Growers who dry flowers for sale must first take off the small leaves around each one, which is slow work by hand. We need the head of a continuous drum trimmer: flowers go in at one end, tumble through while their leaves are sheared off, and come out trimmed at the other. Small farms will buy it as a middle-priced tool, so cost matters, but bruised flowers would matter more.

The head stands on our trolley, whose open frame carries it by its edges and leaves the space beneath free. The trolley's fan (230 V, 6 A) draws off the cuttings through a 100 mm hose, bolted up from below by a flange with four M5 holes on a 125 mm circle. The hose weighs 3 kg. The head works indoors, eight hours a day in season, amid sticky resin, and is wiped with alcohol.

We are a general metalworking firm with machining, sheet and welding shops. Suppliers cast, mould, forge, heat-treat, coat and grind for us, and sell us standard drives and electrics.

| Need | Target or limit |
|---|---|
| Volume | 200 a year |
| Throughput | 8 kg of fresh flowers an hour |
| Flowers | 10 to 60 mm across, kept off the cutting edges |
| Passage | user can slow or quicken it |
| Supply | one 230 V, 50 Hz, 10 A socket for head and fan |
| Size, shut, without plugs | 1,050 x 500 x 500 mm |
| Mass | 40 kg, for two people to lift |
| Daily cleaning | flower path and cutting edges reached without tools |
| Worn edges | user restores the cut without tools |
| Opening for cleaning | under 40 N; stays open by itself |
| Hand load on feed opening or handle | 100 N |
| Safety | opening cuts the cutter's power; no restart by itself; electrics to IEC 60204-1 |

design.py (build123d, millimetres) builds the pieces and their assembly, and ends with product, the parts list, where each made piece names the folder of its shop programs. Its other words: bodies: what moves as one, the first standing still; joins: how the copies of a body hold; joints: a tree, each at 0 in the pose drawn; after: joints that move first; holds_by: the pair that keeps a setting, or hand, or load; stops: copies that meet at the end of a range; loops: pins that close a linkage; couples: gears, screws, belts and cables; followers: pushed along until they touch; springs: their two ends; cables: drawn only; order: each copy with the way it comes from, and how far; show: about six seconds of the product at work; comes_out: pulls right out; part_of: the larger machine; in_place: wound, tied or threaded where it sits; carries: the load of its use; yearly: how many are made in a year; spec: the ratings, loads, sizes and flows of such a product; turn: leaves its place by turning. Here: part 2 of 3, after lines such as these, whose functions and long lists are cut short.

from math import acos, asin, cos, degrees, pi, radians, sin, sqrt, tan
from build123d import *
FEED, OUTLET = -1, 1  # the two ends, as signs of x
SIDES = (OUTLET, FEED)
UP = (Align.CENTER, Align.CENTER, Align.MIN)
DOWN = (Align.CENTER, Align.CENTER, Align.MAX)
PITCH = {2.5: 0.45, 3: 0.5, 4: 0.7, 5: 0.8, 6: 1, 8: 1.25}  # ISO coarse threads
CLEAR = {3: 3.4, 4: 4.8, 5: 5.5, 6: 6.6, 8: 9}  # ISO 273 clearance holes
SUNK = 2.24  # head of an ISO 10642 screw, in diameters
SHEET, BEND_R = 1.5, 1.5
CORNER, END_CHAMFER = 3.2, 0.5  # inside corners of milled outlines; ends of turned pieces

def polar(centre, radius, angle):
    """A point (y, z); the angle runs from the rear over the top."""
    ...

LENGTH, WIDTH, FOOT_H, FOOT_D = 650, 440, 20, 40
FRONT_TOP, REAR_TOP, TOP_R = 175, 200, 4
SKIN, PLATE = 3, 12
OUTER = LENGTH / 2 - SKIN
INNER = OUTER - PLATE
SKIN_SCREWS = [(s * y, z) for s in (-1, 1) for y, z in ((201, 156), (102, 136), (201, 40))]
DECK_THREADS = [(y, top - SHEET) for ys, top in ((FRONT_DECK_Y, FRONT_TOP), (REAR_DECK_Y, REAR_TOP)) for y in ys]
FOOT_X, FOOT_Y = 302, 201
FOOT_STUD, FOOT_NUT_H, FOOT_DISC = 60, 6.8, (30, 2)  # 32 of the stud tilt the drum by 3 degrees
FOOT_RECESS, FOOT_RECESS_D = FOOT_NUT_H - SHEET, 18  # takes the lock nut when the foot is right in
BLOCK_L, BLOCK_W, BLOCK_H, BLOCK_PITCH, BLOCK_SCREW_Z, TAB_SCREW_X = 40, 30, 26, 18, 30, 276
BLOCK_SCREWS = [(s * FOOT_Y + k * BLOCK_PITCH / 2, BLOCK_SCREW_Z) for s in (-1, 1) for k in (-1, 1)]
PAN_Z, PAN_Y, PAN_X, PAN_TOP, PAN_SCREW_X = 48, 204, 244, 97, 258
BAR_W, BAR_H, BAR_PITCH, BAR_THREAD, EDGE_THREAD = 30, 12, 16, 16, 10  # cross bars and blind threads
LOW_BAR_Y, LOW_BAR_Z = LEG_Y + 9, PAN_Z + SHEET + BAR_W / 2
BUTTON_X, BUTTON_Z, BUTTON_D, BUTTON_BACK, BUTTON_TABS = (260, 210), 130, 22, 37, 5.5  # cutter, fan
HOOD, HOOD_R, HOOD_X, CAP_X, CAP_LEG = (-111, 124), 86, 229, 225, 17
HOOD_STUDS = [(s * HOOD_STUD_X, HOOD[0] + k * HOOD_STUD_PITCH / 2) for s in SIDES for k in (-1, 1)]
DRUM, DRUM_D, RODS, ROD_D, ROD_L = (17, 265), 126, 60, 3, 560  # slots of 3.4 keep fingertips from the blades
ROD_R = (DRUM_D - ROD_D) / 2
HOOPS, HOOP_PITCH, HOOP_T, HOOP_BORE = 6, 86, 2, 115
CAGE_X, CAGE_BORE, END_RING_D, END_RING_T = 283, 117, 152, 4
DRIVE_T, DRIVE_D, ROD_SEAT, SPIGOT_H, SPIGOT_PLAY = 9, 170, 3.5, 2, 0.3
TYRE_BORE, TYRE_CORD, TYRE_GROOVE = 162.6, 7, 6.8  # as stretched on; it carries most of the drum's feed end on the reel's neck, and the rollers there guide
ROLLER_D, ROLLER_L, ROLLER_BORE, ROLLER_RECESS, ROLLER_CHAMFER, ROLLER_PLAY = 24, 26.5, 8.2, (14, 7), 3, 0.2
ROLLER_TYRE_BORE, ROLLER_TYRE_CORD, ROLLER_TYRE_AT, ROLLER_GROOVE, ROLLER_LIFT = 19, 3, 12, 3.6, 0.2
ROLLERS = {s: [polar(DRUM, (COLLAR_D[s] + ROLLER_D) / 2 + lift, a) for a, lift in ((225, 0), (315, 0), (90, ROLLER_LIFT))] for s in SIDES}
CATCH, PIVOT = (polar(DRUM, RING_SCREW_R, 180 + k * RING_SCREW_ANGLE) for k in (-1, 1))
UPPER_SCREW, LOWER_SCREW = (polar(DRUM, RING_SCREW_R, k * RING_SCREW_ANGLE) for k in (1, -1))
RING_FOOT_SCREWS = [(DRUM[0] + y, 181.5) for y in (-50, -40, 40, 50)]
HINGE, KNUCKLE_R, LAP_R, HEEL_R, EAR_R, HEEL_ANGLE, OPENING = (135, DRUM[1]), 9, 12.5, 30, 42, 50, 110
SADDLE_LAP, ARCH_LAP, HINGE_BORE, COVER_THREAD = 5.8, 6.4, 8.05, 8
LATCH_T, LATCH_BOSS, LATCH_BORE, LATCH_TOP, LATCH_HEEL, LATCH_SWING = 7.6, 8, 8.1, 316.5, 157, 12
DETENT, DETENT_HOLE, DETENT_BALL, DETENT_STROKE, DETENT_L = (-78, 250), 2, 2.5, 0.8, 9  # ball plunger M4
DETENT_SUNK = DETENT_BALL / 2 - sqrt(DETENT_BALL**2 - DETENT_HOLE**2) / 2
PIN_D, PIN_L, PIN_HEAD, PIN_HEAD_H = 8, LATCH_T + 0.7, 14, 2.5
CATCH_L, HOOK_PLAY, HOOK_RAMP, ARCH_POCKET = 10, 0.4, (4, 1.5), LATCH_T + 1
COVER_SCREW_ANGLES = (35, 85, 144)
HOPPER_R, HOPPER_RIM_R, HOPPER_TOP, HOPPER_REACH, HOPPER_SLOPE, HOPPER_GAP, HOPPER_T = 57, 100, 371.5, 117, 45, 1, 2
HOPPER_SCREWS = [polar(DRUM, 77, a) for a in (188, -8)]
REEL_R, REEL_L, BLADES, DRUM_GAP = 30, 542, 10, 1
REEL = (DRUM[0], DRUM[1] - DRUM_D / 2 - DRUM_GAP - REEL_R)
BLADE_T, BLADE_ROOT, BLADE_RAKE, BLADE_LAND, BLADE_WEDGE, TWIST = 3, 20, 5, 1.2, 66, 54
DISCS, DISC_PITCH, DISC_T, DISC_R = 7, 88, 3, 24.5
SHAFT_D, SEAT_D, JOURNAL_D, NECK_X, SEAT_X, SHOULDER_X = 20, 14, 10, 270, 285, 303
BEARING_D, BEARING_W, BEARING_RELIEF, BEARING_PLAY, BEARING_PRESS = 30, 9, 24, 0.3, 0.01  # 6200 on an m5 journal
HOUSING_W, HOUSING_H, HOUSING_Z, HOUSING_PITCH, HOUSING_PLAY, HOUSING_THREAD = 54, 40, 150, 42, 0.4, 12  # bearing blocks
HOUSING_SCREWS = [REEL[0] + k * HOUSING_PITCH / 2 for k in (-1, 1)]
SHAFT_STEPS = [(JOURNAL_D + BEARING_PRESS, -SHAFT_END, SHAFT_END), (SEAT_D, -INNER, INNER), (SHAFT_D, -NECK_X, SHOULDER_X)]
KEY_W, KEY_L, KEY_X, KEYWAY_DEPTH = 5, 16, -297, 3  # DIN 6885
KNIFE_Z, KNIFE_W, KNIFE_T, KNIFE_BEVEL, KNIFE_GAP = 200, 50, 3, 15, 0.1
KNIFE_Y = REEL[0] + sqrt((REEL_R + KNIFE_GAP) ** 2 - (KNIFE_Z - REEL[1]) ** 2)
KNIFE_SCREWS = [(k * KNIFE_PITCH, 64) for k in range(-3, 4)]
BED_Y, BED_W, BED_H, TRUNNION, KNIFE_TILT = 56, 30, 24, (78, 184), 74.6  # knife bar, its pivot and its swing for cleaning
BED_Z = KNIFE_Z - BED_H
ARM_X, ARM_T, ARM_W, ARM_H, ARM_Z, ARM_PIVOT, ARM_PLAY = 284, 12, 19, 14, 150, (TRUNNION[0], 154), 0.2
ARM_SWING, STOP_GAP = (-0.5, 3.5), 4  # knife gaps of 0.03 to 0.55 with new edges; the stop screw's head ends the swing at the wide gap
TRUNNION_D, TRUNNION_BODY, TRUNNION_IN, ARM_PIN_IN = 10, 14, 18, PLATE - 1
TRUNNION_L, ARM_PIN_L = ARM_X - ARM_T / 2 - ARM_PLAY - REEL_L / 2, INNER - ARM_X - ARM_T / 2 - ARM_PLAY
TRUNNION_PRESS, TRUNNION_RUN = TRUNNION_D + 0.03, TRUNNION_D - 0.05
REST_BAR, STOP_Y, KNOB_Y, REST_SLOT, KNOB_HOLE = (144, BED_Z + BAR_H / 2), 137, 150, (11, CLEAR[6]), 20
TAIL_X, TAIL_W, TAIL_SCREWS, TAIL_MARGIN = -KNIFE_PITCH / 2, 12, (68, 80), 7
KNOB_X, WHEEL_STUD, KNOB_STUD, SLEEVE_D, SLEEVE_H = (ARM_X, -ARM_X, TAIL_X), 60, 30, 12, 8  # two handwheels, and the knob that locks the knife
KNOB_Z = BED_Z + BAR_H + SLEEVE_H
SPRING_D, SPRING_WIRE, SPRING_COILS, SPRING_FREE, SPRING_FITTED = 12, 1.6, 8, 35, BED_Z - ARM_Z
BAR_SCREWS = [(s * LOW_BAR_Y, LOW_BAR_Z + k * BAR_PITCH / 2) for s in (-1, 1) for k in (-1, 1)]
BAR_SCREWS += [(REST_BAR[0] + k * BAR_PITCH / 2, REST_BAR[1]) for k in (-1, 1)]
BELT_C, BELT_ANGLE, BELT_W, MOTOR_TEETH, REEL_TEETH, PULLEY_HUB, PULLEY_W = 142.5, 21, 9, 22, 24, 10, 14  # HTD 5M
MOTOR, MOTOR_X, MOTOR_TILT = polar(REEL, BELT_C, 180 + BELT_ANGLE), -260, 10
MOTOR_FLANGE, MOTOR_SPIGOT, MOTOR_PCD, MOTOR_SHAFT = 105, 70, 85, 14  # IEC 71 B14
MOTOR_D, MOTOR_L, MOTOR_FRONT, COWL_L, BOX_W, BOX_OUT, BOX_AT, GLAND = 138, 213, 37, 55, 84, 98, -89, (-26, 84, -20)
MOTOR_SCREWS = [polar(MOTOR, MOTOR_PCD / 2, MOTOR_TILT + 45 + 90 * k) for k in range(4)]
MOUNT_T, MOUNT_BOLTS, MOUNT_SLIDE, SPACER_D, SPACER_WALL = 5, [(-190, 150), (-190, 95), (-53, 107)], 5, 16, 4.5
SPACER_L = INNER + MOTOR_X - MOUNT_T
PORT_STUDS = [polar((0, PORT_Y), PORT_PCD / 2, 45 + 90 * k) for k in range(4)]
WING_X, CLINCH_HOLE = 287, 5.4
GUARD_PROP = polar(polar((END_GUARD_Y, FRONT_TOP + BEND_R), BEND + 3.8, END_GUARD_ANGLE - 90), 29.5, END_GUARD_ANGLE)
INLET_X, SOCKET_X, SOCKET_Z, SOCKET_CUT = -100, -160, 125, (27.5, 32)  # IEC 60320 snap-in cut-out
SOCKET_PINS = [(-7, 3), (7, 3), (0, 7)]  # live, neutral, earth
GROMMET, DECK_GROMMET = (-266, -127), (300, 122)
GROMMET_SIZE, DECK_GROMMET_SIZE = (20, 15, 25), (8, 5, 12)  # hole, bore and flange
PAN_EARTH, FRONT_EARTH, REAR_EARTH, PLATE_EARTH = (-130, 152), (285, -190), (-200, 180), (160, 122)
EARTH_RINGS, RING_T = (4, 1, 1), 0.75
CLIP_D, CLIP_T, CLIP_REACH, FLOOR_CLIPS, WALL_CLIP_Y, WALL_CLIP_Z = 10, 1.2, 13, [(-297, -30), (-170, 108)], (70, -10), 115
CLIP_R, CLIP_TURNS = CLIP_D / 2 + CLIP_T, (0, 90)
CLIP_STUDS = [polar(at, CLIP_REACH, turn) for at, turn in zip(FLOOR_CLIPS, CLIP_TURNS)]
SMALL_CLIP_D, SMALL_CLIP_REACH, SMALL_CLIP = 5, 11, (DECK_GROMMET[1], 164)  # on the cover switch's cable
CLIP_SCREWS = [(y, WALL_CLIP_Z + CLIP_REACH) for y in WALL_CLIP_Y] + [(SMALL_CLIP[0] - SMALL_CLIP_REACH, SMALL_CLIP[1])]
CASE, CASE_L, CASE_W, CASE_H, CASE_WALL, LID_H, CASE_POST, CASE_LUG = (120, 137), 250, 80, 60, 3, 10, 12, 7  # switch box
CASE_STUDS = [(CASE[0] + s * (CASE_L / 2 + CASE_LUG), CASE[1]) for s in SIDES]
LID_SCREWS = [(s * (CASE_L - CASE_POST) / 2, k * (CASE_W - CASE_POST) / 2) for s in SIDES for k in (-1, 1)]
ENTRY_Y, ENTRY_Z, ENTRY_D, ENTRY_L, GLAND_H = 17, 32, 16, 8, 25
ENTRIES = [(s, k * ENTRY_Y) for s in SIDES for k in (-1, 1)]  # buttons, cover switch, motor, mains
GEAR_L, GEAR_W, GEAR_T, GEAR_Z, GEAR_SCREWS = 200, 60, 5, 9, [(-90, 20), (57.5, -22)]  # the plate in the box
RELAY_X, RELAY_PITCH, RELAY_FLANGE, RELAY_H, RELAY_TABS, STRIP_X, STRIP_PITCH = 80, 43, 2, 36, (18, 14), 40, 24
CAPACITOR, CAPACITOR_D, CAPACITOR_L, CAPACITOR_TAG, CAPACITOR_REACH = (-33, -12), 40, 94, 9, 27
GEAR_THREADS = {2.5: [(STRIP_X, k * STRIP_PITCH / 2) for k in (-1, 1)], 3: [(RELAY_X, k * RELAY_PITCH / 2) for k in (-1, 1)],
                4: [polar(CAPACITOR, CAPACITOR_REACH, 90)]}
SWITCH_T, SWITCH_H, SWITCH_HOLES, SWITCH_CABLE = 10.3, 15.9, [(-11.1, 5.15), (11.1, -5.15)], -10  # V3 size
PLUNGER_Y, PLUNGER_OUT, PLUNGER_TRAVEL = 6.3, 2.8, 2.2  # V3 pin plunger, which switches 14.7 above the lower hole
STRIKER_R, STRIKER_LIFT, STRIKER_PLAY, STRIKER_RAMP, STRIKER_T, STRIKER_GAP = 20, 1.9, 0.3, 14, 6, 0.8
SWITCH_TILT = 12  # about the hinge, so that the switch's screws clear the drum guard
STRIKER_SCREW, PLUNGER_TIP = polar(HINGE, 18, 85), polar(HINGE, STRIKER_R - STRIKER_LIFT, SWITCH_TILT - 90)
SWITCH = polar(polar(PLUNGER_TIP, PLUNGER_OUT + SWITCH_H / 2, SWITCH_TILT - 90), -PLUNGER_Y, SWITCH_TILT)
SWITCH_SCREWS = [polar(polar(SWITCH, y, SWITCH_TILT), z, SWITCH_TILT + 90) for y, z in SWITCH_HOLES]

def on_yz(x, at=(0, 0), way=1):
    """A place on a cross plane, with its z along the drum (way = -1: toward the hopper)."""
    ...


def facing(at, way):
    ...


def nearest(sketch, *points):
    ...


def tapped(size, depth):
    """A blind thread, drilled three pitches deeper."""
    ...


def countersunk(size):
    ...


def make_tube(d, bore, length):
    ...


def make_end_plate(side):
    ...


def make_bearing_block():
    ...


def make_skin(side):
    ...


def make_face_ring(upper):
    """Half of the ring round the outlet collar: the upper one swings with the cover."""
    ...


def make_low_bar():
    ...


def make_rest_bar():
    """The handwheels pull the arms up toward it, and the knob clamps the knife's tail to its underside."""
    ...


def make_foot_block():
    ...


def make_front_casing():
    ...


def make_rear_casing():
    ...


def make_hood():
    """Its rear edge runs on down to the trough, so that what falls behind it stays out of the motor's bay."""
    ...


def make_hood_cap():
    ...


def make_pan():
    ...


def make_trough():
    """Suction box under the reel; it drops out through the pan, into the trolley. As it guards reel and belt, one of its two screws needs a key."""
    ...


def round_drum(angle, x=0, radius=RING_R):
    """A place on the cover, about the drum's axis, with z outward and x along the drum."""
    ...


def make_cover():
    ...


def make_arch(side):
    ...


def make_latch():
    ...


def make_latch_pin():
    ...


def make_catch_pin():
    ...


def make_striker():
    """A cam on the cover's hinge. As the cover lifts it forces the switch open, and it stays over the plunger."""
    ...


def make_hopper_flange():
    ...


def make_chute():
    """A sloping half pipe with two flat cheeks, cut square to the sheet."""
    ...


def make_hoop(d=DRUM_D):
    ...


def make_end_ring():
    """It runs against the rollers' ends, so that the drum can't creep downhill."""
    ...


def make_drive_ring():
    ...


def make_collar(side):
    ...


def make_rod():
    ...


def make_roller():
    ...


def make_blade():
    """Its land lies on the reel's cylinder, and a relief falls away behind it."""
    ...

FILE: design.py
def make_disc():
    with BuildPart() as disc:
        with BuildSketch():
            Circle(DISC_R)
            with PolarLocations(0, BLADES), Locations((REEL_R - 5, BLADE_RAKE + BLADE_T / 2)):
                Rectangle(13, BLADE_T + 0.4, mode=Mode.SUBTRACT)
            Circle(BLADE_ROOT - 0.1)
            Circle(SHAFT_D / 2 + 0.1, mode=Mode.SUBTRACT)
        extrude(amount=DISC_T / 2, both=True)
    return disc.part

def make_reel_shaft():
    """Journals for bearings 6200, and a neck that carries the keyed pulley and drives the drum's O-ring at 1 to 12.5."""
    with BuildPart() as shaft:
        for d, start, end in SHAFT_STEPS:
            with Locations(on_yz(start)):
                Cylinder(d / 2, end - start, align=UP)
        ends = shaft.faces().sort_by(Axis.X)
        chamfer(ends[0].edges() + ends[-1].edges(), END_CHAMFER)
        with BuildSketch(Plane.XY.offset(SEAT_D / 2 - KEYWAY_DEPTH)):
            with Locations((KEY_X, 0)):
                SlotOverall(KEY_L, KEY_W)
        extrude(amount=KEY_W, mode=Mode.SUBTRACT)
    return shaft.part


def make_knife():
    with BuildPart() as knife:
        with BuildSketch(Plane.YZ):
            Polygon((0, 0), (KNIFE_W, 0), (KNIFE_W, KNIFE_T), (KNIFE_T / tan(radians(KNIFE_BEVEL)), KNIFE_T), align=None)
        extrude(amount=REEL_L / 2, both=True)
        with Locations(*[(x, y - KNIFE_Y, KNIFE_T) for x, y in KNIFE_SCREWS]):
            countersunk(4)
    return knife.part


def make_knife_bar():
    """Of a steel that grows with heat as the knife does, so that the two stay straight."""
    with BuildPart() as bar:
        with Locations((0, BED_Y, BED_Z)):
            Box(REEL_L, BED_W, BED_H, align=(Align.CENTER, Align.MIN, Align.MIN))
        with Locations(*[(*point, KNIFE_Z) for point in KNIFE_SCREWS]):
            tapped(4, EDGE_THREAD)
        with Locations(*[facing((TAIL_X, y, BED_Z), (0, 0, -1)) for y in TAIL_SCREWS]):
            tapped(5, EDGE_THREAD)
        with Locations(*[on_yz(s * REEL_L / 2, TRUNNION, s) for s in SIDES]):
            Hole(TRUNNION_D / 2, TRUNNION_IN + 1)
    return bar.part


def make_tail():
    """Clamped under the rest bar, it holds the edge at its height; set free, it lets the knife swing up for cleaning."""
    with BuildPart() as tail:
        with Locations((0, TAIL_SCREWS[0] - TAIL_MARGIN)):
            Box(TAIL_W, KNOB_Y - TAIL_SCREWS[0] + 2 * TAIL_MARGIN, TAIL_W, align=(Align.CENTER, Align.MIN, Align.MAX))
        with Locations(*[(0, y) for y in TAIL_SCREWS]):
            Hole(CLEAR[5] / 2)
        with Locations((0, KNOB_Y)):
            Hole(6 / 2)
    return tail.part


def pivot_pin(seat, body):
    """A press seat, a body and a journal for an arm."""
    with BuildPart() as pin:
        Cylinder(TRUNNION_PRESS / 2, seat, align=DOWN)
        Cylinder(TRUNNION_BODY / 2, body, align=UP)
        Cylinder(TRUNNION_RUN / 2, body + ARM_T, align=UP)
        ends = pin.faces().sort_by(Axis.Z)
        chamfer(ends[0].edges() + ends[-1].edges(), END_CHAMFER)
    return pin.part


def make_trunnion():
    return pivot_pin(TRUNNION_IN, TRUNNION_L)


def make_arm_pin():
    return pivot_pin(ARM_PIN_IN, ARM_PIN_L)


def arm_outline():
    y, low, end = ARM_PIVOT[0], ARM_Z - ARM_H, KNOB_Y + SPRING_D / 2 + 2
    with BuildSketch() as outline:
        with Locations((y, TRUNNION[1])):
            Circle(ARM_W / 2)
        Polygon((y - ARM_W / 2, low), (end, low), (end, ARM_Z), (y + ARM_W / 2, ARM_Z), (y + ARM_W / 2, TRUNNION[1]), (y - ARM_W / 2, TRUNNION[1]), align=None)
        fillet(nearest(outline, (y - ARM_W / 2, low), (y + ARM_W / 2, ARM_Z)), ARM_H)
    return outline.sketch

def make_arm():
    """A bell crank for each end of the knife: a turn of its handwheel changes the gap at that end by 0.11."""
    with BuildPart() as arm:
        extrude(arm_outline(), ARM_T / 2, both=True)
        with Locations(ARM_PIVOT, TRUNNION):
            Hole(TRUNNION_D / 2)
        with Locations(*[facing((y, ARM_Z, 0), (0, 1, 0)) for y in (STOP_Y, KNOB_Y)]):
            Hole(6 / 2, ARM_H)
    return arm.part


def make_spring():
    return make_tube(SPRING_D, SPRING_D - 2 * SPRING_WIRE, SPRING_FITTED)


def make_motor_plate():
    with BuildPart() as plate:
        with BuildSketch():
            with Locations(MOTOR):
                Circle(MOTOR_FLANGE / 2)
            with Locations(*MOUNT_BOLTS):
                Circle(11.5)
            make_hull()
            with Locations(MOTOR):
                Circle(MOTOR_SPIGOT / 2 + 0.15, mode=Mode.SUBTRACT)  # IEC 71 B14 spigot
            with Locations(*MOTOR_SCREWS):
                Circle(CLEAR[6] / 2, mode=Mode.SUBTRACT)
            with Locations(*MOUNT_BOLTS):
                SlotCenterToCenter(MOUNT_SLIDE, CLEAR[6], mode=Mode.SUBTRACT)  # to tension the belt
        extrude(amount=MOUNT_T)
    return plate.part


def make_spacer():
    return make_tube(SPACER_D, SPACER_D - 2 * SPACER_WALL, SPACER_L)


def make_gear_plate():
    """It carries relay, terminal strip and capacitor in the switch box."""
    with BuildPart() as plate:
        Box(GEAR_L, GEAR_W, GEAR_T, align=DOWN)
        for d, points in ((CLEAR[4], GEAR_SCREWS), *GEAR_THREADS.items()):
            with Locations(*points):
                Hole(d / 2)
    return plate.part


# Bought parts

def socket(z, across, depth):
    with BuildPart() as key:
        with BuildSketch(Plane.XY.offset(z)):
            RegularPolygon(across / 2, 6, major_radius=False)
        extrude(amount=-depth)
    return key.part


def make_sunk_screw(size, length):
    with BuildPart() as screw:
        Cylinder(size / 2, length, align=DOWN)
        Cone(size / 2, SUNK * size / 2, (SUNK - 1) * size / 2, align=DOWN)
        add(socket(0, 0.63 * size, 0.45 * size), mode=Mode.SUBTRACT)
    return screw.part


def make_screw(size, length, head, height, rounded=0.1):
    with BuildPart() as screw:
        Cylinder(head / 2, height, align=UP)
        fillet(screw.edges().sort_by(Axis.Z)[-1], rounded * height)
        Cylinder(size / 2, length, align=DOWN)
        add(socket(height, 0.63 * size, 0.6 * height), mode=Mode.SUBTRACT)
    return screw.part


def make_nut(size, across, height, collar=None):
    """collar: diameter and height of a flange, or of the crown that holds a nylon insert."""
    with BuildPart() as nut:
        add(socket(height, across, height))
        if collar:
            Cylinder(collar[0] / 2, collar[1], align=UP)
        Hole(size / 2)
    return nut.part


def make_bolt(size, length, across, height):
    with BuildPart() as bolt:
        add(socket(height, across, height))
        Cylinder(size / 2, length, align=DOWN)
    return bolt.part


def make_shoulder_screw(length):
    with BuildPart() as screw:
        with Locations((0, 0, length)):
            add(make_screw(8, length, 13, 5.5))
        Cylinder(6 / 2, 11, align=DOWN)
    return screw.part


def make_o_ring(bore, cord):
    with BuildPart() as ring:
        Torus((bore + cord) / 2, cord / 2)
    return ring.part


def make_clinch_nut():
    with BuildPart() as nut:
        Cylinder(7.9 / 2, 2, align=UP)
        Cylinder(CLINCH_HOLE / 2, 0.9, align=DOWN)
        Hole(4 / 2)
    return nut.part


def make_wing_screw():
    with BuildPart() as screw:
        Cone(4, 3.5, 4.6, align=UP)
        Cylinder(2, 8, align=DOWN)
        with BuildSketch(Plane.XZ):
            SlotCenterPoint((4.5, 5.2), (7.3, 7.8), 5.4)
            mirror(about=Plane.YZ)
        extrude(amount=1, both=True)
    return screw.part


def make_foot():
    with BuildPart() as foot:
        Cylinder(FOOT_D / 2, FOOT_H, align=DOWN)
        fillet(foot.edges().sort_by(Axis.Z)[0], 1.5)
        Hole(FOOT_RECESS_D / 2, FOOT_RECESS)
        with Locations((0, 0, -FOOT_RECESS)):
            Cylinder(FOOT_DISC[0] / 2, FOOT_DISC[1], align=DOWN, mode=Mode.SUBTRACT)  # moulded round the stud's head
    return foot.part


def make_foot_stud():
    with BuildPart() as stud:
        Cylinder(FOOT_DISC[0] / 2, FOOT_DISC[1], align=DOWN)
        Cylinder(8 / 2, FOOT_STUD, align=UP)
    return stud.part


def make_knob(stud):
    with BuildPart() as knob:
        with BuildSketch(Plane.XY.offset(10)) as star:
            Circle(16)
            with PolarLocations(18, 7):
                Circle(4.8, mode=Mode.SUBTRACT)
            fillet(star.vertices(), 1.9)
        extrude(amount=11)
        Cylinder(6, 10, align=UP)
        Cylinder(3, stud, align=DOWN)
        chamfer(knob.edges().sort_by(Axis.Z)[0], 1)
    return knob.part


def make_plunger_body():
    with BuildPart() as body:
        Cylinder(4 / 2, DETENT_L, align=DOWN)
        Hole(DETENT_BALL / 2 + 0.05, DETENT_L - 3)
        with Locations((0, 0, -DETENT_L)):
            Box(4, 0.6, 0.7, align=UP, mode=Mode.SUBTRACT)
    return body.part


def make_plunger_ball():
    with BuildPart() as ball:
        Sphere(DETENT_BALL / 2)
    return ball.part


def make_motor():
    with BuildPart() as housing:
        with BuildSketch(Plane.XY.offset(-MOTOR_FRONT)):
            Circle(61)
            with PolarLocations(62, 24):
                Rectangle(13.8, 2.5)
        extrude(amount=MOTOR_FRONT + COWL_L - MOTOR_L)
        with Locations((0, 0, -MOTOR_FRONT)):
            Cylinder(66, 16, align=DOWN)
        Cylinder(MOTOR_FLANGE / 2, MOTOR_FRONT, align=DOWN)
        Cylinder(MOTOR_SPIGOT / 2, 2.5, align=UP)
        with Locations((0, 0, -MOTOR_L)):
            Cylinder(MOTOR_D / 2, COWL_L, align=UP)  # fan cowl
        with PolarLocations(MOTOR_PCD / 2, 4, 45):
            Hole(6 / 2, 11)
        lid = Plane((0, BOX_OUT, BOX_AT), x_dir=(1, 0, 0), z_dir=(0, 1, 0))
        with BuildSketch(lid):
            RectangleRounded(BOX_W, BOX_W, 10)  # terminal box
        extrude(amount=-42)
        fillet(housing.faces().sort_by(Axis.Y)[-1].edges(), 4)
        with Locations(lid), GridLocations(BOX_W - 18, BOX_W - 18, 2, 2):
            Cylinder(3.5, 2, align=UP)  # lid screws
        with Locations(GLAND):
            Cylinder(12, 28, align=DOWN)
        fillet(housing.edges().filter_by(GeomType.CIRCLE).sort_by_distance(Vector(GLAND) + (12, 0, 0))[0], 5)
        Hole(MOTOR_SHAFT / 2 + 0.1, MOTOR_L - COWL_L)
    return housing.part


def make_motor_shaft():
    with BuildPart() as shaft:
        with Locations((0, 0, 30)):
            Cylinder(MOTOR_SHAFT / 2, 180, align=DOWN)
        with Locations((9, 0, 15)):
            Box(5, 5, 20, align=(Align.MAX, Align.CENTER, Align.CENTER))  # DIN 6885 key
    return shaft.part


def pulley_r(teeth):
    return teeth * 5 / (2 * pi) - 0.57


def make_pulley(teeth, bore, flanged):
    """The toothed end lies on z = 0; the keyway points along x, the set screw along y."""
    with BuildPart() as pulley:
        with BuildSketch():
            Circle(pulley_r(teeth))
            with PolarLocations(pulley_r(teeth), teeth):
                SlotOverall(4.3, 3.1, mode=Mode.SUBTRACT)
        extrude(amount=PULLEY_W)
        if flanged:
            with Locations((0, 0, 0.75), (0, 0, PULLEY_W - 0.75)):
                Cylinder(pulley_r(teeth) + 2.5, 1.5)
        Cylinder(13.5, PULLEY_W + PULLEY_HUB, align=UP)
        Hole(bore / 2)
        Box(bore / 2 + 2.3, KEY_W, 60, align=(Align.MIN, Align.CENTER, Align.CENTER), mode=Mode.SUBTRACT)  # DIN 6885
        with Locations(facing((0, 13.5, PULLEY_W + PULLEY_HUB / 2), (0, 1, 0))):
            Hole(5 / 2, 10)
    return pulley.part


def make_belt():  # without its teeth
    small, large = pulley_r(MOTOR_TEETH), pulley_r(REEL_TEETH)
    wrap = degrees(acos((small - large) / BELT_C))
    with BuildPart() as belt:
        with BuildSketch():
            for grow, mode in ((1.75, Mode.ADD), (0, Mode.SUBTRACT)):
                a, b, c, d = (polar(at, r + grow, BELT_ANGLE + k * wrap) for at, r, k in
                              ((MOTOR, small, 1), (REEL, large, 1), (REEL, large, -1), (MOTOR, small, -1)))
                with BuildLine():
                    Line(a, b)
                    ThreePointArc(b, polar(REEL, large + grow, BELT_ANGLE), c)
                    Line(c, d)
                    ThreePointArc(d, polar(MOTOR, -small - grow, BELT_ANGLE), a)
                make_face(mode=mode)
        extrude(amount=BELT_W / 2, both=True)
    return belt.part


def make_key():
    with BuildPart() as key:
        with BuildSketch():
            SlotOverall(KEY_L, KEY_W)
        extrude(amount=KEY_W)
    return key.part


def make_button_body():
    with BuildPart() as body:
        Cylinder(12.5, 3.5, align=UP)
        chamfer(body.edges().sort_by(Axis.Z)[-1], 2.5)
        Cylinder(BUTTON_D / 2, 16, align=DOWN)
        Cylinder(10, BUTTON_BACK - 7, align=DOWN)
        with GridLocations(BUTTON_TABS, 0, 3, 1):
            Box(0.5, 2.8, BUTTON_BACK, align=DOWN)
        with Locations((0, 0, 3.5)):
            Hole(7.6, 6)
            Hole(9.3, 0.6)  # seat of the dark ring
    return body.part


def make_socket(inlet):
    """IEC 60320 snap-in connector: the fused inlet, or the outlet for the fan."""
    with BuildPart() as body:
        with BuildSketch():
            RectangleRounded(31, 36, 2)
        extrude(amount=3)
        with BuildSketch():
            RectangleRounded(SOCKET_CUT[0] - 0.4, SOCKET_CUT[1] - 0.4, 2.3)
        extrude(amount=-24)
        with BuildSketch(Plane.XY.offset(3)):
            with Locations((0, 5)):
                Polygon((-12.3, -8.3), (12.3, -8.3), (12.3, 3.3), (7.3, 8.3), (-7.3, 8.3), (-12.3, 3.3), align=None)
            if not inlet:
                offset(amount=-1.5, mode=Mode.SUBTRACT)
        extrude(amount=-16.5, mode=Mode.SUBTRACT)
        with Locations(*[(x, y, 1.5 if inlet else -20) for x, y in SOCKET_PINS]):
            Box(2, 4, 33.5 if inlet else 12, align=DOWN)
        with Locations(*[(x, y, 3) for x, y in SOCKET_PINS] if not inlet else [(0, -10, 3)]):
            Box(*((24, 8, 0.8) if inlet else (2.2, 4.4, 16)), align=DOWN, mode=Mode.SUBTRACT)  # fuse drawer, or contacts
        with BuildSketch(Plane.XZ):
            x = SOCKET_CUT[0] / 2
            Polygon((x - 0.5, -SHEET - 0.1), (x - 0.5, -SHEET - 7), (x + 0.6, -SHEET - 0.1), align=None)
            mirror(about=Plane.YZ)
        extrude(amount=4, both=True)
    return body.part


def case_shell(height):
    """A tray of the switch box, open at the top, with a post in each corner."""
    with BuildPart() as shell:
        with BuildSketch():
            RectangleRounded(CASE_L, CASE_W, CASE_WALL)
        extrude(amount=height)
        with BuildSketch(Plane.XY.offset(CASE_WALL)):
            Rectangle(CASE_L - 2 * CASE_WALL, CASE_W - 2 * CASE_WALL)
            with Locations(*LID_SCREWS):
                Rectangle(CASE_POST, CASE_POST, mode=Mode.SUBTRACT)
        extrude(amount=height, mode=Mode.SUBTRACT)
    return shell.part


def make_case():
    with BuildPart() as case:
        add(case_shell(CASE_H))
        with BuildSketch():
            SlotCenterToCenter(CASE_L + 2 * CASE_LUG, 2 * CASE_LUG)
            with GridLocations(CASE_L + 2 * CASE_LUG, 0, 2, 1):
                Circle(CLEAR[4] / 2, mode=Mode.SUBTRACT)
        extrude(amount=CASE_WALL)
        with Locations(*[(*at, GEAR_Z) for at in GEAR_SCREWS]):
            Cylinder(5, GEAR_Z, align=DOWN)
            Hole(4 / 2, GEAR_Z - 2)
        with Locations(*[(*at, CASE_H) for at in LID_SCREWS]):
            Hole(4 / 2, 12)
        with Locations(*[on_yz(s * CASE_L / 2, (y, ENTRY_Z), s) for s, y in ENTRIES]):
            Cylinder(ENTRY_D / 2 + 2.5, ENTRY_L, align=DOWN)
            Hole(ENTRY_D / 2, ENTRY_L)
    return case.part


def make_lid():  # without its gasket
    with BuildPart() as lid:
        add(case_shell(LID_H))
        with Locations(*LID_SCREWS):
            Hole(CLEAR[4] / 2)
    return lid.part


def make_gland():  # in one piece, without its seal
    with BuildPart() as gland:
        with Locations((0, 0, GLAND_H)):
            Cylinder(21.2 / 2, GLAND_H - 5.5, align=DOWN)
        fillet(gland.edges().sort_by(Axis.Z)[-1], 4)
        Cylinder(15.2 / 2, GLAND_H, align=UP)
        add(socket(3.5, 19, 3.5))
        Cylinder(ENTRY_D / 2, ENTRY_L, align=DOWN)
        Hole(CLIP_D / 2)
    return gland.part


def make_capacitor():
    with BuildPart() as capacitor:
        Cylinder(CAPACITOR_D / 2, CAPACITOR_L)
        with GridLocations(16, 0, 2, 1):
            Box(6.3, 0.8, CAPACITOR_L / 2 + CAPACITOR_TAG, align=UP)
    return capacitor.part


def make_relay():
    with BuildPart() as relay:
        with BuildSketch():
            SlotCenterToCenter(RELAY_PITCH, 8)
            with GridLocations(RELAY_PITCH, 0, 2, 1):
                Circle(CLEAR[3] / 2, mode=Mode.SUBTRACT)
        extrude(amount=RELAY_FLANGE)
        Box(32, 27, RELAY_H - 8, align=UP)
        with GridLocations(*RELAY_TABS, 2, 2):
            Box(6.3, 0.8, RELAY_H, align=UP)
    return relay.part


def make_clip(d, reach):
    with BuildPart() as clip:
        with BuildSketch(Plane.XZ):
            Rectangle(reach + 5, 2 * CLIP_T, align=Align.MIN)
            with Locations((0, d / 2 + CLIP_T)):
                Circle(d / 2 + CLIP_T)
                Circle(d / 2, mode=Mode.SUBTRACT)
        extrude(amount=5, both=True)
        with Locations((reach, 0)):
            Hole(4.4 / 2)
    return clip.part


TERMINAL_STRIP_POLES = 5  # poles
TERMINAL_STRIP_PITCH = 8  # pitch
TERMINAL_STRIP_L = 39  # length
TERMINAL_STRIP_W = 16.5  # width, along the wires
TERMINAL_STRIP_H = 13  # height
TERMINAL_STRIP_HOLE = 2.7  # fixing hole between poles
TERMINAL_STRIP_TUBE = 4.4  # brass tube diameter
TERMINAL_STRIP_BORE = 2.8  # wire hole
TERMINAL_STRIP_SCREW = 2.5  # clamp screw thread
TERMINAL_STRIP_HEAD = 4.0  # clamp screw's head, slotted, held in its shaft
TERMINAL_STRIP_SY = 4.2  # screws from the middle, along the wires


def make_terminal_strip_housing():
    mid = 1.2 + TERMINAL_STRIP_TUBE / 2
    with BuildPart() as housing:
        with BuildSketch():
            Rectangle(TERMINAL_STRIP_L - 2, TERMINAL_STRIP_HOLE + 2.4)  # the web that joins the poles
        extrude(amount=2.5)
        with GridLocations(TERMINAL_STRIP_PITCH, 1, TERMINAL_STRIP_POLES, 1):
            Box(TERMINAL_STRIP_PITCH - 1, TERMINAL_STRIP_W, mid + TERMINAL_STRIP_TUBE / 2 + 0.8, align=(Align.CENTER, Align.CENTER, Align.MIN))
            with Locations((0, -TERMINAL_STRIP_SY), (0, TERMINAL_STRIP_SY)):
                Cylinder(TERMINAL_STRIP_HEAD / 2 + 1.05, TERMINAL_STRIP_H, align=(Align.CENTER, Align.CENTER, Align.MIN))
        with GridLocations(TERMINAL_STRIP_PITCH, 1, TERMINAL_STRIP_POLES - 1, 1):
            Cylinder(TERMINAL_STRIP_HOLE / 2, 3 * TERMINAL_STRIP_H, mode=Mode.SUBTRACT)  # for the fixing screws, whose heads sit between the towers
        with GridLocations(TERMINAL_STRIP_PITCH, 1, TERMINAL_STRIP_POLES, 1):
            with Locations(Location((0, 0, mid), (90, 0, 0))):
                Cylinder(TERMINAL_STRIP_TUBE / 2 + 0.03, TERMINAL_STRIP_W + 1, mode=Mode.SUBTRACT)
            with Locations((0, -TERMINAL_STRIP_SY, mid), (0, TERMINAL_STRIP_SY, mid)):
                Cylinder(TERMINAL_STRIP_SCREW / 2 + 0.5, TERMINAL_STRIP_H, align=(Align.CENTER, Align.CENTER, Align.MIN), mode=Mode.SUBTRACT)
            with Locations((0, -TERMINAL_STRIP_SY, mid + TERMINAL_STRIP_TUBE / 2), (0, TERMINAL_STRIP_SY, mid + TERMINAL_STRIP_TUBE / 2)):
                Cylinder(TERMINAL_STRIP_HEAD / 2 + 0.25, TERMINAL_STRIP_H, align=(Align.CENTER, Align.CENTER, Align.MIN), mode=Mode.SUBTRACT)  # room for the head to come down
    return housing.part


def make_terminal_strip_tubes():
    with BuildPart() as tubes:
        with GridLocations(TERMINAL_STRIP_PITCH, 1, TERMINAL_STRIP_POLES, 1):
            with Locations(Location((0, 0, 1.2 + TERMINAL_STRIP_TUBE / 2), (90, 0, 0))):
                Cylinder(TERMINAL_STRIP_TUBE / 2, TERMINAL_STRIP_W - 4)
                Cylinder(TERMINAL_STRIP_BORE / 2, TERMINAL_STRIP_W, mode=Mode.SUBTRACT)
            with Locations((0, -TERMINAL_STRIP_SY, 1.2 + TERMINAL_STRIP_TUBE / 2), (0, TERMINAL_STRIP_SY, 1.2 + TERMINAL_STRIP_TUBE / 2)):
                Cylinder(TERMINAL_STRIP_SCREW / 2 + 0.03, TERMINAL_STRIP_H, align=(Align.CENTER, Align.CENTER, Align.MIN), mode=Mode.SUBTRACT)
    return tubes.part


def make_terminal_strip_screws():
    tip = 1.2 + TERMINAL_STRIP_TUBE / 2 + TERMINAL_STRIP_BORE / 2
    with BuildPart() as screws:
        with GridLocations(TERMINAL_STRIP_PITCH, 1, TERMINAL_STRIP_POLES, 1):
            with Locations((0, -TERMINAL_STRIP_SY, tip), (0, TERMINAL_STRIP_SY, tip)):
                Cylinder(TERMINAL_STRIP_SCREW / 2, TERMINAL_STRIP_H - 1.5 - tip, align=(Align.CENTER, Align.CENTER, Align.MIN))
            with Locations((0, -TERMINAL_STRIP_SY, TERMINAL_STRIP_H - 1.5), (0, TERMINAL_STRIP_SY, TERMINAL_STRIP_H - 1.5)):
                Cylinder(TERMINAL_STRIP_HEAD / 2, 0.7 * TERMINAL_STRIP_SCREW, align=(Align.CENTER, Align.CENTER, Align.MAX))
                Box(TERMINAL_STRIP_HEAD + 1, 0.8, 1.8, mode=Mode.SUBTRACT)
    return screws.part


def make_switch():
    with BuildPart() as switch:
        with BuildSketch():
            RectangleRounded(27.8, SWITCH_H, 1)
            with Locations(*SWITCH_HOLES):
                Circle(3.1 / 2, mode=Mode.SUBTRACT)
        extrude(amount=SWITCH_T)
        with Locations(facing((PLUNGER_Y, SWITCH_H / 2, SWITCH_T / 2), (0, 1, 0))):
            Hole(1.7, 10)
    return switch.part


def make_switch_plunger():
    with BuildPart() as plunger:
        Cylinder(1.6, 10, align=DOWN)
        fillet(plunger.edges().sort_by(Axis.Z)[-1], 1.5)
    return plunger.part


def make_grommet(hole, bore, outside):
    """The panel's outer face lies on z = 0."""
    with BuildPart() as grommet:
        with Locations((0, 0, 1), (0, 0, -SHEET - 1)):
            Cylinder(outside / 2, 2)
        fillet(grommet.edges().filter_by(GeomType.CIRCLE), 0.8)
        Cylinder(hole / 2, SHEET, align=DOWN)
        Hole(bore / 2)
    return grommet.part


def make_ring_terminal():
    with BuildPart() as terminal:
        Cylinder(4, RING_T, align=UP)
        Box(8, 2.8, RING_T, align=(Align.MIN, Align.CENTER, Align.MIN))
        with Locations(on_yz(7, (0, 2.15))):
            Cylinder(2.15, 10, align=UP)
        Hole(4.3 / 2)
    return terminal.part


ON_DRUM, ON_REEL = Pos(0, *DRUM), Pos(0, *REEL)
ON_MOTOR = Location(Plane((MOTOR_X, *MOTOR), x_dir=(0, *polar((0, 0), 1, MOTOR_TILT)), z_dir=(-1, 0, 0)))
ON_HOPPER = Pos(-OUTER - HOPPER_GAP - HOPPER_T, *DRUM)
ON_BUTTONS = [Location(Plane((x, -WIDTH / 2, BUTTON_Z), x_dir=(1, 0, 0), z_dir=(0, -1, 0))) for x in BUTTON_X]
ON_SOCKETS = [Location(Plane((x, WIDTH / 2, SOCKET_Z), x_dir=(-1, 0, 0), z_dir=(0, 1, 0))) for x in (INLET_X, SOCKET_X)]
ON_PULLEYS = [on_yz(-SEAT_X, REEL, -1) * Rot(0, 0, -90), on_yz(-SEAT_X - PULLEY_W, MOTOR) * Rot(0, 0, MOTOR_TILT)]
CORNERS = [(s, k) for s in SIDES for k in (-1, 1)]
FLOOR = PAN_Z + SHEET
ON_CASE = Pos(*CASE, FLOOR)
ON_GLANDS = [ON_CASE * on_yz(s * CASE_L / 2, (y, ENTRY_Z), s) for s, y in ENTRIES]
ON_GEAR = ON_CASE * Pos(0, 0, GEAR_Z + GEAR_T)
ON_RELAY, ON_STRIP, ON_CAPACITOR_CLIP = (ON_GEAR * Pos(*at) * Rot(0, 0, 90) for at in ((RELAY_X, 0), (STRIP_X, 0), CAPACITOR))
ON_CAPACITOR = ON_GEAR * on_yz(CAPACITOR[0], (CAPACITOR[1], CAPACITOR_D / 2 + CLIP_T), -1)
ON_CLIPS = [Pos(*at, FLOOR) * Rot(0, 0, turn) for at, turn in zip(FLOOR_CLIPS, CLIP_TURNS)]
ON_CLIPS += [on_yz(INNER, (y, WALL_CLIP_Z), -1) * Rot(0, 0, -90) for y in WALL_CLIP_Y]
ON_EARTHS = [Pos(*PAN_EARTH, PAN_Z), Pos(*FRONT_EARTH, FRONT_TOP) * Rot(180, 0, -90), Pos(*REAR_EARTH, REAR_TOP) * Rot(180, 0, 0)]

ON_SWITCH = on_yz(INNER - SWITCH_T, SWITCH) * Rot(0, 0, SWITCH_TILT)
ON_BOND = on_yz(INNER, PLATE_EARTH, -1) * Rot(0, 0, 90)
ON_RINGS = [place * Pos(0, 0, SHEET + k * RING_T) * Rot(0, 0, 90 * k) for place, rings in zip(ON_EARTHS, EARTH_RINGS) for k in range(rings)]
ON_RINGS += [ON_BOND * Pos(0, 0, 0.5)]
ON_STACKS = [place * Pos(0, 0, SHEET + rings * RING_T) for place, rings in zip(ON_EARTHS, EARTH_RINGS)]

if __name__ == "__main__":
    sunk = {size: make_sunk_screw(*size) for size in ((3, 10), (4, 12), (4, 16), (5, 20), (6, 25), (6, 70))}
    button_screw, short_screw = make_screw(4, 10, 7.6, 2.2, 0.85), make_screw(4, 8, 7.6, 2.2, 0.85)
    cap_screw, lock_nut = make_screw(4, 8, 7, 4), make_nut(4, 7, 3.2, (6.6, 5))
    rod, hoop, blade, disc = make_rod(), make_hoop(), make_blade(), make_disc()
    roller, roller_screw = make_roller(), make_shoulder_screw(20)
    rollers = [on_yz(s * INNER, ROLLERS[s][k], -s) for k in range(3) for s in SIDES]
    bores = (SEAT_D, MOTOR_SHAFT)
    assembly = Compound(children=[
        on_yz(INNER) * make_end_plate(OUTLET),  # Outlet plate-1
        on_yz(-INNER) * make_end_plate(FEED),  # Feed plate-1
        on_yz(OUTER) * make_skin(OUTLET),  # Outlet skin-1
        on_yz(-OUTER) * make_skin(FEED),  # Feed skin-1
        *[on_yz(s * LENGTH / 2, at, s) * sunk[4, 12] for s in SIDES for at in SKIN_SCREWS],  # Skin screw
        *[Pos(0, k * LOW_BAR_Y, LOW_BAR_Z) * Rot(90, 0, 0) * make_low_bar() for k in (-1, 1)],  # Low bar
        Pos(0, *REST_BAR) * make_rest_bar(),  # Rest bar-1
        *[on_yz(s * OUTER, at, s) * sunk[6, 25] for s in SIDES for at in BAR_SCREWS],  # Bar screw
        *[Pos(s * INNER, k * FOOT_Y, FOOT_H + SHEET) * Rot(0, 0, 90 - 90 * s) * make_foot_block() for s, k in CORNERS],  # Foot block
        *[on_yz(s * OUTER, at, s) * sunk[5, 20] for s in SIDES for at in BLOCK_SCREWS],  # Block screw
        *[Pos(s * FOOT_X, k * FOOT_Y, FOOT_H) * make_foot() for s, k in CORNERS],  # Foot
        *[Pos(s * FOOT_X, k * FOOT_Y, FOOT_H - FOOT_RECESS) * make_foot_stud() for s, k in CORNERS],  # Foot stud
        *[Pos(s * FOOT_X, k * FOOT_Y, FOOT_H - FOOT_RECESS) * Rot(0, 0, 90) * make_nut(8, 13, FOOT_NUT_H) for s, k in CORNERS],  # Foot nut
        Pos() * make_front_casing(),  # Front casing-1
        Pos() * make_rear_casing(),  # Rear casing-1
        *[Pos(s * (INNER + PLATE / 2), y, z + SHEET) * button_screw for s in SIDES for y, z in DECK_THREADS],  # Deck screw
        *[facing((s * TAB_SCREW_X, k * FOOT_Y, FOOT_H), (0, 0, -1)) * button_screw for s, k in CORNERS],  # Tab screw
        *[on_yz(s * INNER, GUARD_PROP, -s) * cap_screw for s in SIDES],  # Guard prop
        Pos(0, *HOOD) * make_hood(),  # Hood-1
        *[Pos(s * CAP_X, *HOOD) * Rot(0, 0, 90 - 90 * s) * make_hood_cap() for s in SIDES],  # Hood cap
        *[Pos(*at, FRONT_TOP - SHEET) * make_tube(4, 0, 10) for at in HOOD_STUDS],  # Hood stud
        *[Pos(*at, FRONT_TOP + SHEET) * lock_nut for at in HOOD_STUDS],  # Hood nut
        Pos() * make_pan(),  # Pan-1
        *[facing((s * PAN_SCREW_X, k * LOW_BAR_Y, PAN_Z), (0, 0, -1)) * button_screw for s, k in CORNERS],  # Pan screw
        Pos() * make_trough(),  # Trough-1
        *[facing((*at, PAN_Z), (0, 0, -1)) * make_tube(5, 0, 12) for at in PORT_STUDS],  # Port stud
        *[Pos(s * WING_X, DRUM[0], FLOOR) * make_clinch_nut() for s in SIDES],  # Clinch nut
        Pos(WING_X, DRUM[0], PAN_Z - SHEET) * Rot(180, 0, -45) * make_wing_screw(),  # Wing screw-1
        facing((-WING_X, DRUM[0], PAN_Z - SHEET), (0, 0, -1)) * short_screw,  # Trough screw-1
        on_yz(OUTER) * make_face_ring(upper=False),  # Lower face ring-1
        on_yz(OUTER) * make_face_ring(upper=True),  # Upper face ring-1
        *[on_yz(LENGTH / 2, at) * sunk[3, 10] for at in RING_FOOT_SCREWS],  # Small ring screw
        *[on_yz(LENGTH / 2, at) * sunk[4, 12] for at in (LOWER_SCREW, UPPER_SCREW)],  # Ring screw
        on_yz(-CAGE_X, DRUM) * make_drive_ring(),  # Drive ring-1
        on_yz(DRIVE_T / 2 - CAGE_X, DRUM) * make_o_ring(TYRE_BORE, TYRE_CORD),  # Drive tyre-1
        *[on_yz(DRIVE_T - ROD_SEAT - CAGE_X, polar(DRUM, ROD_R, k * 360 / RODS)) * rod for k in range(RODS)],  # Rod
        *[on_yz((k - (HOOPS - 1) / 2) * HOOP_PITCH, DRUM) * hoop for k in range(HOOPS)],  # Hoop
        on_yz(CAGE_X, DRUM, -1) * make_end_ring(),  # End ring-1
        on_yz(CAGE_X, DRUM) * make_collar(OUTLET),  # Outlet collar-1
        on_yz(-CAGE_X, DRUM, -1) * make_collar(FEED),  # Feed collar-1
        *[place * Pos(0, 0, ROLLER_PLAY) * roller for place in rollers],  # Roller
        *[place * Pos(0, 0, ROLLER_PLAY + ROLLER_TYRE_AT) * make_o_ring(ROLLER_TYRE_BORE, ROLLER_TYRE_CORD) for place in rollers],  # Roller tyre
        *[place * roller_screw for place in rollers],  # Roller screw
        ON_DRUM * make_cover(),  # Cover-1
        on_yz(INNER) * make_arch(OUTLET),  # Outlet arch-1
        on_yz(-INNER) * make_arch(FEED),  # Feed arch-1
        *[ON_DRUM * round_drum(a, s * (INNER + PLATE / 2)) * short_screw for s in SIDES for a in COVER_SCREW_ANGLES],  # Cover screw
        *[on_yz(s * (INNER + SADDLE_LAP), HINGE, -s) * make_shoulder_screw(6) for s in SIDES],  # Hinge screw
        *[on_yz(s * OUTER, HINGE, s) * make_nut(6, 10, 3) for s in SIDES],  # Hinge nut
        *[on_yz(x) * make_latch() for x in (INNER, -INNER - LATCH_T)],  # Latch
        *[on_yz(s * (INNER + LATCH_T - PIN_L), PIVOT, -s) * make_latch_pin() for s in SIDES],  # Latch pin
        *[on_yz(s * (INNER + ARCH_POCKET), CATCH, -s) * make_catch_pin() for s in SIDES],  # Catch pin
        *[on_yz(s * (INNER - 0.1), PIVOT, -s) * make_tube(16, 8.4, 0.5) for s in SIDES],  # Wave washer
        *[on_yz(s * (INNER + LATCH_T), DETENT, s) * make_plunger_body() for s in SIDES],  # Detent body
        *[on_yz(s * (INNER + LATCH_T + DETENT_SUNK - DETENT_BALL / 2), DETENT, s) * make_plunger_ball() for s in SIDES],  # Detent ball
        *[on_yz(LENGTH / 2, at) * sunk[4, 16] for at in (PIVOT, CATCH)],  # Outlet pin screw
        *[on_yz(-OUTER, at, -1) * sunk[4, 12] for at in (PIVOT, CATCH)],  # Feed pin screw
        ON_HOPPER * make_hopper_flange(),  # Hopper flange-1
        ON_HOPPER * make_chute(),  # Chute-1
        *[on_yz(-OUTER, at, -1) * make_tube(10, 5.3, HOPPER_GAP) for at in HOPPER_SCREWS],  # Hopper washer
        *[on_yz(-OUTER - HOPPER_GAP - HOPPER_T, at, -1) * make_screw(5, 12, 9.5, 2.75, 0.85) for at in HOPPER_SCREWS],  # Hopper screw
        ON_REEL * make_reel_shaft(),  # Reel shaft-1
        *[on_yz(x, REEL) * Rot(0, 0, TWIST * x / REEL_L) * disc for x in [(k - DISCS // 2) * DISC_PITCH for k in range(DISCS)]],  # Disc
        *[ON_REEL * Rot(k * 360 / BLADES, 0, 0) * blade for k in range(BLADES)],  # Blade
        *[on_yz(s * INNER, REEL, s) * make_tube(16.4, JOURNAL_D, BEARING_W) for s in SIDES],  # Bearing inner ring
        *[on_yz(s * INNER, REEL, s) * make_tube(BEARING_D, 16.6, BEARING_W) for s in SIDES],  # Bearing outer ring
        *[Pos(s * INNER, *REEL) * Rot(90, s * 90, 0) * make_bearing_block() for s in SIDES],  # Bearing block
        *[Pos(s * (INNER + PLATE / 2), y, HOUSING_Z + HOUSING_H) * make_screw(5, 50, 8.5, 5) for s in SIDES for y in HOUSING_SCREWS],  # Bearing screw
        ON_REEL * Pos(KEY_X, 0, SEAT_D / 2 - KEYWAY_DEPTH) * make_key(),  # Key-1
        ON_PULLEYS[0] * make_pulley(REEL_TEETH, SEAT_D, flanged=True),  # Reel pulley-1
        ON_PULLEYS[1] * make_pulley(MOTOR_TEETH, MOTOR_SHAFT, flanged=False),  # Motor pulley-1
        *[place * facing((0, d / 2, PULLEY_W + PULLEY_HUB / 2), (0, 1, 0)) * make_tube(5, 0, 6) for place, d in zip(ON_PULLEYS, bores)],  # Set screw
        on_yz(-SEAT_X - PULLEY_W / 2) * make_belt(),  # Belt-1
        ON_MOTOR * make_motor(),  # Motor-1
        ON_MOTOR * make_motor_shaft(),  # Motor shaft-1
        on_yz(MOTOR_X - MOUNT_T) * make_motor_plate(),  # Motor plate-1
        *[on_yz(MOTOR_X - MOUNT_T, at, -1) * make_screw(6, 14, 10, 6) for at in MOTOR_SCREWS],  # Motor screw
        *[on_yz(-INNER, at) * make_spacer() for at in MOUNT_BOLTS],  # Spacer
        *[on_yz(-OUTER, at, -1) * sunk[6, 70] for at in MOUNT_BOLTS],  # Mount screw
        *[on_yz(MOTOR_X, at) * make_nut(6, 10, 6, (14.2, 1.1)) for at in MOUNT_BOLTS],  # Mount nut
        Pos() * make_knife_bar(),  # Knife bar-1
        Pos(0, KNIFE_Y, KNIFE_Z) * make_knife(),  # Bed knife-1
        *[Pos(*at, KNIFE_Z + KNIFE_T) * sunk[4, 12] for at in KNIFE_SCREWS],  # Knife screw
        *[on_yz(s * REEL_L / 2, TRUNNION, s) * make_trunnion() for s in SIDES],  # Trunnion
        Pos(TAIL_X, 0, BED_Z) * make_tail(),  # Tail-1
        *[facing((TAIL_X, y, BED_Z - TAIL_W), (0, 0, -1)) * make_screw(5, 20, 8.5, 5) for y in TAIL_SCREWS],  # Tail screw
        *[on_yz(s * ARM_X) * make_arm() for s in SIDES],  # Arm
        *[on_yz(s * INNER, ARM_PIVOT, -s) * make_arm_pin() for s in SIDES],  # Arm pin
        *[Pos(s * ARM_X, STOP_Y, BED_Z + BAR_H + STOP_GAP) * make_bolt(6, 55, 10, 4) for s in SIDES],  # Stop screw
        *[Pos(s * ARM_X, STOP_Y, ARM_Z) * make_nut(6, 10, 3) for s in SIDES],  # Jam nut
        *[Pos(s * ARM_X, KNOB_Y, ARM_Z) * make_spring() for s in SIDES],  # Spring
        *[Pos(x, KNOB_Y, KNOB_Z - SLEEVE_H) * make_tube(SLEEVE_D, 6.2, SLEEVE_H) for x in KNOB_X],  # Sleeve
        *[Pos(s * ARM_X, KNOB_Y, KNOB_Z) * make_knob(WHEEL_STUD) for s in SIDES],  # Handwheel
        Pos(TAIL_X, KNOB_Y, KNOB_Z) * make_knob(KNOB_STUD),  # Knife knob-1
        *[place * make_button_body() for place in ON_BUTTONS],  # Button body
        *[place * Pos(0, 0, 2.9) * make_tube(18.6, 15.2, 0.6) for place in ON_BUTTONS],  # Button ring
        *[place * Pos(0, 0, 0.6) * make_tube(15, 0, 3) for place in ON_BUTTONS],  # Button
        *[place * Pos(0, 0, -SHEET - 3) * make_nut(BUTTON_D, 25, 3) for place in ON_BUTTONS],  # Button nut
        ON_SOCKETS[0] * make_socket(inlet=True),  # Mains inlet-1
        ON_SOCKETS[1] * make_socket(inlet=False),  # Fan outlet-1
        ON_CASE * make_case(),  # Switch box-1
        ON_CASE * Pos(0, 0, CASE_H + LID_H) * Rot(180, 0, 0) * make_lid(),  # Box lid-1
        *[ON_CASE * Pos(*at, CASE_H + LID_H) * make_screw(4, 20, 7.6, 2.2, 0.85) for at in LID_SCREWS],  # Lid screw
        *[Pos(*at, PAN_Z) * make_tube(4, 0, 12) for at in CASE_STUDS],  # Box stud
        *[Pos(*at, FLOOR + CASE_WALL) * lock_nut for at in CASE_STUDS],  # Box nut

        *[place * make_gland() for place in ON_GLANDS],  # Gland

        ON_GEAR * make_gear_plate(),  # Gear plate-1
        *[ON_GEAR * Pos(*at) * button_screw for at in GEAR_SCREWS],  # Gear screw
        ON_CAPACITOR * make_capacitor(),  # Capacitor-1
        ON_CAPACITOR_CLIP * make_clip(CAPACITOR_D, CAPACITOR_REACH),  # Capacitor clip-1
        ON_CAPACITOR_CLIP * Pos(CAPACITOR_REACH, 0, 2 * CLIP_T) * cap_screw,  # Capacitor screw-1
        ON_STRIP * make_terminal_strip_housing(),  # Terminal strip housing-1
        ON_STRIP * make_terminal_strip_tubes(),  # Terminal strip tubes-1
        ON_STRIP * make_terminal_strip_screws(),  # Terminal strip screws-1
        *[ON_GEAR * Pos(*at, 6.4) * make_screw(2.5, 12, 4.5, 2.5) for at in GEAR_THREADS[2.5]],  # Strip screw
        ON_RELAY * make_relay(),  # Relay-1
        *[ON_GEAR * Pos(*at, RELAY_FLANGE) * make_screw(3, 8, 5.5, 3) for at in GEAR_THREADS[3]],  # Relay screw
        ON_SWITCH * make_switch(),  # Cover switch-1
        Pos(INNER - SWITCH_T / 2, *PLUNGER_TIP) * Rot(SWITCH_TILT, 0, 0) * make_switch_plunger(),  # Switch plunger-1
        *[on_yz(INNER - SWITCH_T, at, -1) * make_screw(3, 16, 5.5, 3) for at in SWITCH_SCREWS],  # Switch screw
        on_yz(INNER - STRIKER_GAP - STRIKER_T, HINGE) * make_striker(),  # Striker-1
        on_yz(INNER, STRIKER_SCREW, -1) * make_tube(9, 4.3, STRIKER_GAP),  # Striker washer-1
        on_yz(INNER - STRIKER_GAP - STRIKER_T, STRIKER_SCREW, -1) * make_screw(4, 16, 7, 4),  # Striker screw-1
        *[place * make_clip(CLIP_D, CLIP_REACH) for place in ON_CLIPS],  # Cable clip
        on_yz(INNER, SMALL_CLIP, -1) * Rot(0, 0, 180) * make_clip(SMALL_CLIP_D, SMALL_CLIP_REACH),  # Small clip-1
        *[Pos(*at, PAN_Z) * make_tube(4, 0, 10) for at in CLIP_STUDS],  # Clip stud
        *[Pos(*at, FLOOR + 2 * CLIP_T) * lock_nut for at in CLIP_STUDS],  # Clip nut
        *[on_yz(INNER - 2 * CLIP_T, at, -1) * cap_screw for at in CLIP_SCREWS],  # Clip screw
        Pos(*GROMMET, FLOOR) * make_grommet(*GROMMET_SIZE),  # Grommet-1
        Pos(*DECK_GROMMET, REAR_TOP) * make_grommet(*DECK_GROMMET_SIZE),  # Small grommet-1
        *[place * make_tube(4, 0, 10) for place in ON_EARTHS],  # Earth stud
        *[place * make_ring_terminal() for place in ON_RINGS],  # Earth terminal
        *[place * make_tube(8, 4.3, 0.5) for place in (*ON_STACKS, ON_BOND)],  # Earth washer
        *[place * Pos(0, 0, 0.5) * make_nut(4, 7, 3.2) for place in ON_STACKS],  # Earth nut
        ON_RINGS[-1] * Pos(0, 0, RING_T) * cap_screw,  # Earth screw-1
    ])


def n(name, *numbers):
    """Names of copies: n("Rod", 3) is the first three, n("Rod", 2, 5) the second to the fifth."""
    first, last = numbers if len(numbers) == 2 else (1, *numbers)
    return [f"{name}-{k}" for k in range(first, last + 1)]


def made(name, material="stainless steel 304", finish="stainless steel", **more):
    return {name: {"folder": name.lower().replace(" ", "_"), "material": material, "finish": finish, **more}}


def bought(name, sold_as, material="stainless steel 304", finish="stainless steel", **more):
    return {name: {"bought": sold_as, "material": material, "finish": finish, **more}}


def thread(male, size, start, end, at=(0, 0), pitch=None):
    return {"male": male, "d": size, "pitch": pitch or PITCH[size], "from": [*at, start], "to": [*at, end]}


def put(copies, way, travel, **more):
    return {"put": copies, "from": way, "travel": travel, **more}


def hinge(name, on, at, way=1, **more):
    return {"name": name, "type": "hinge", "on": on, "moves": name, "at": [0, *at], "axis": [way, 0, 0], **more}
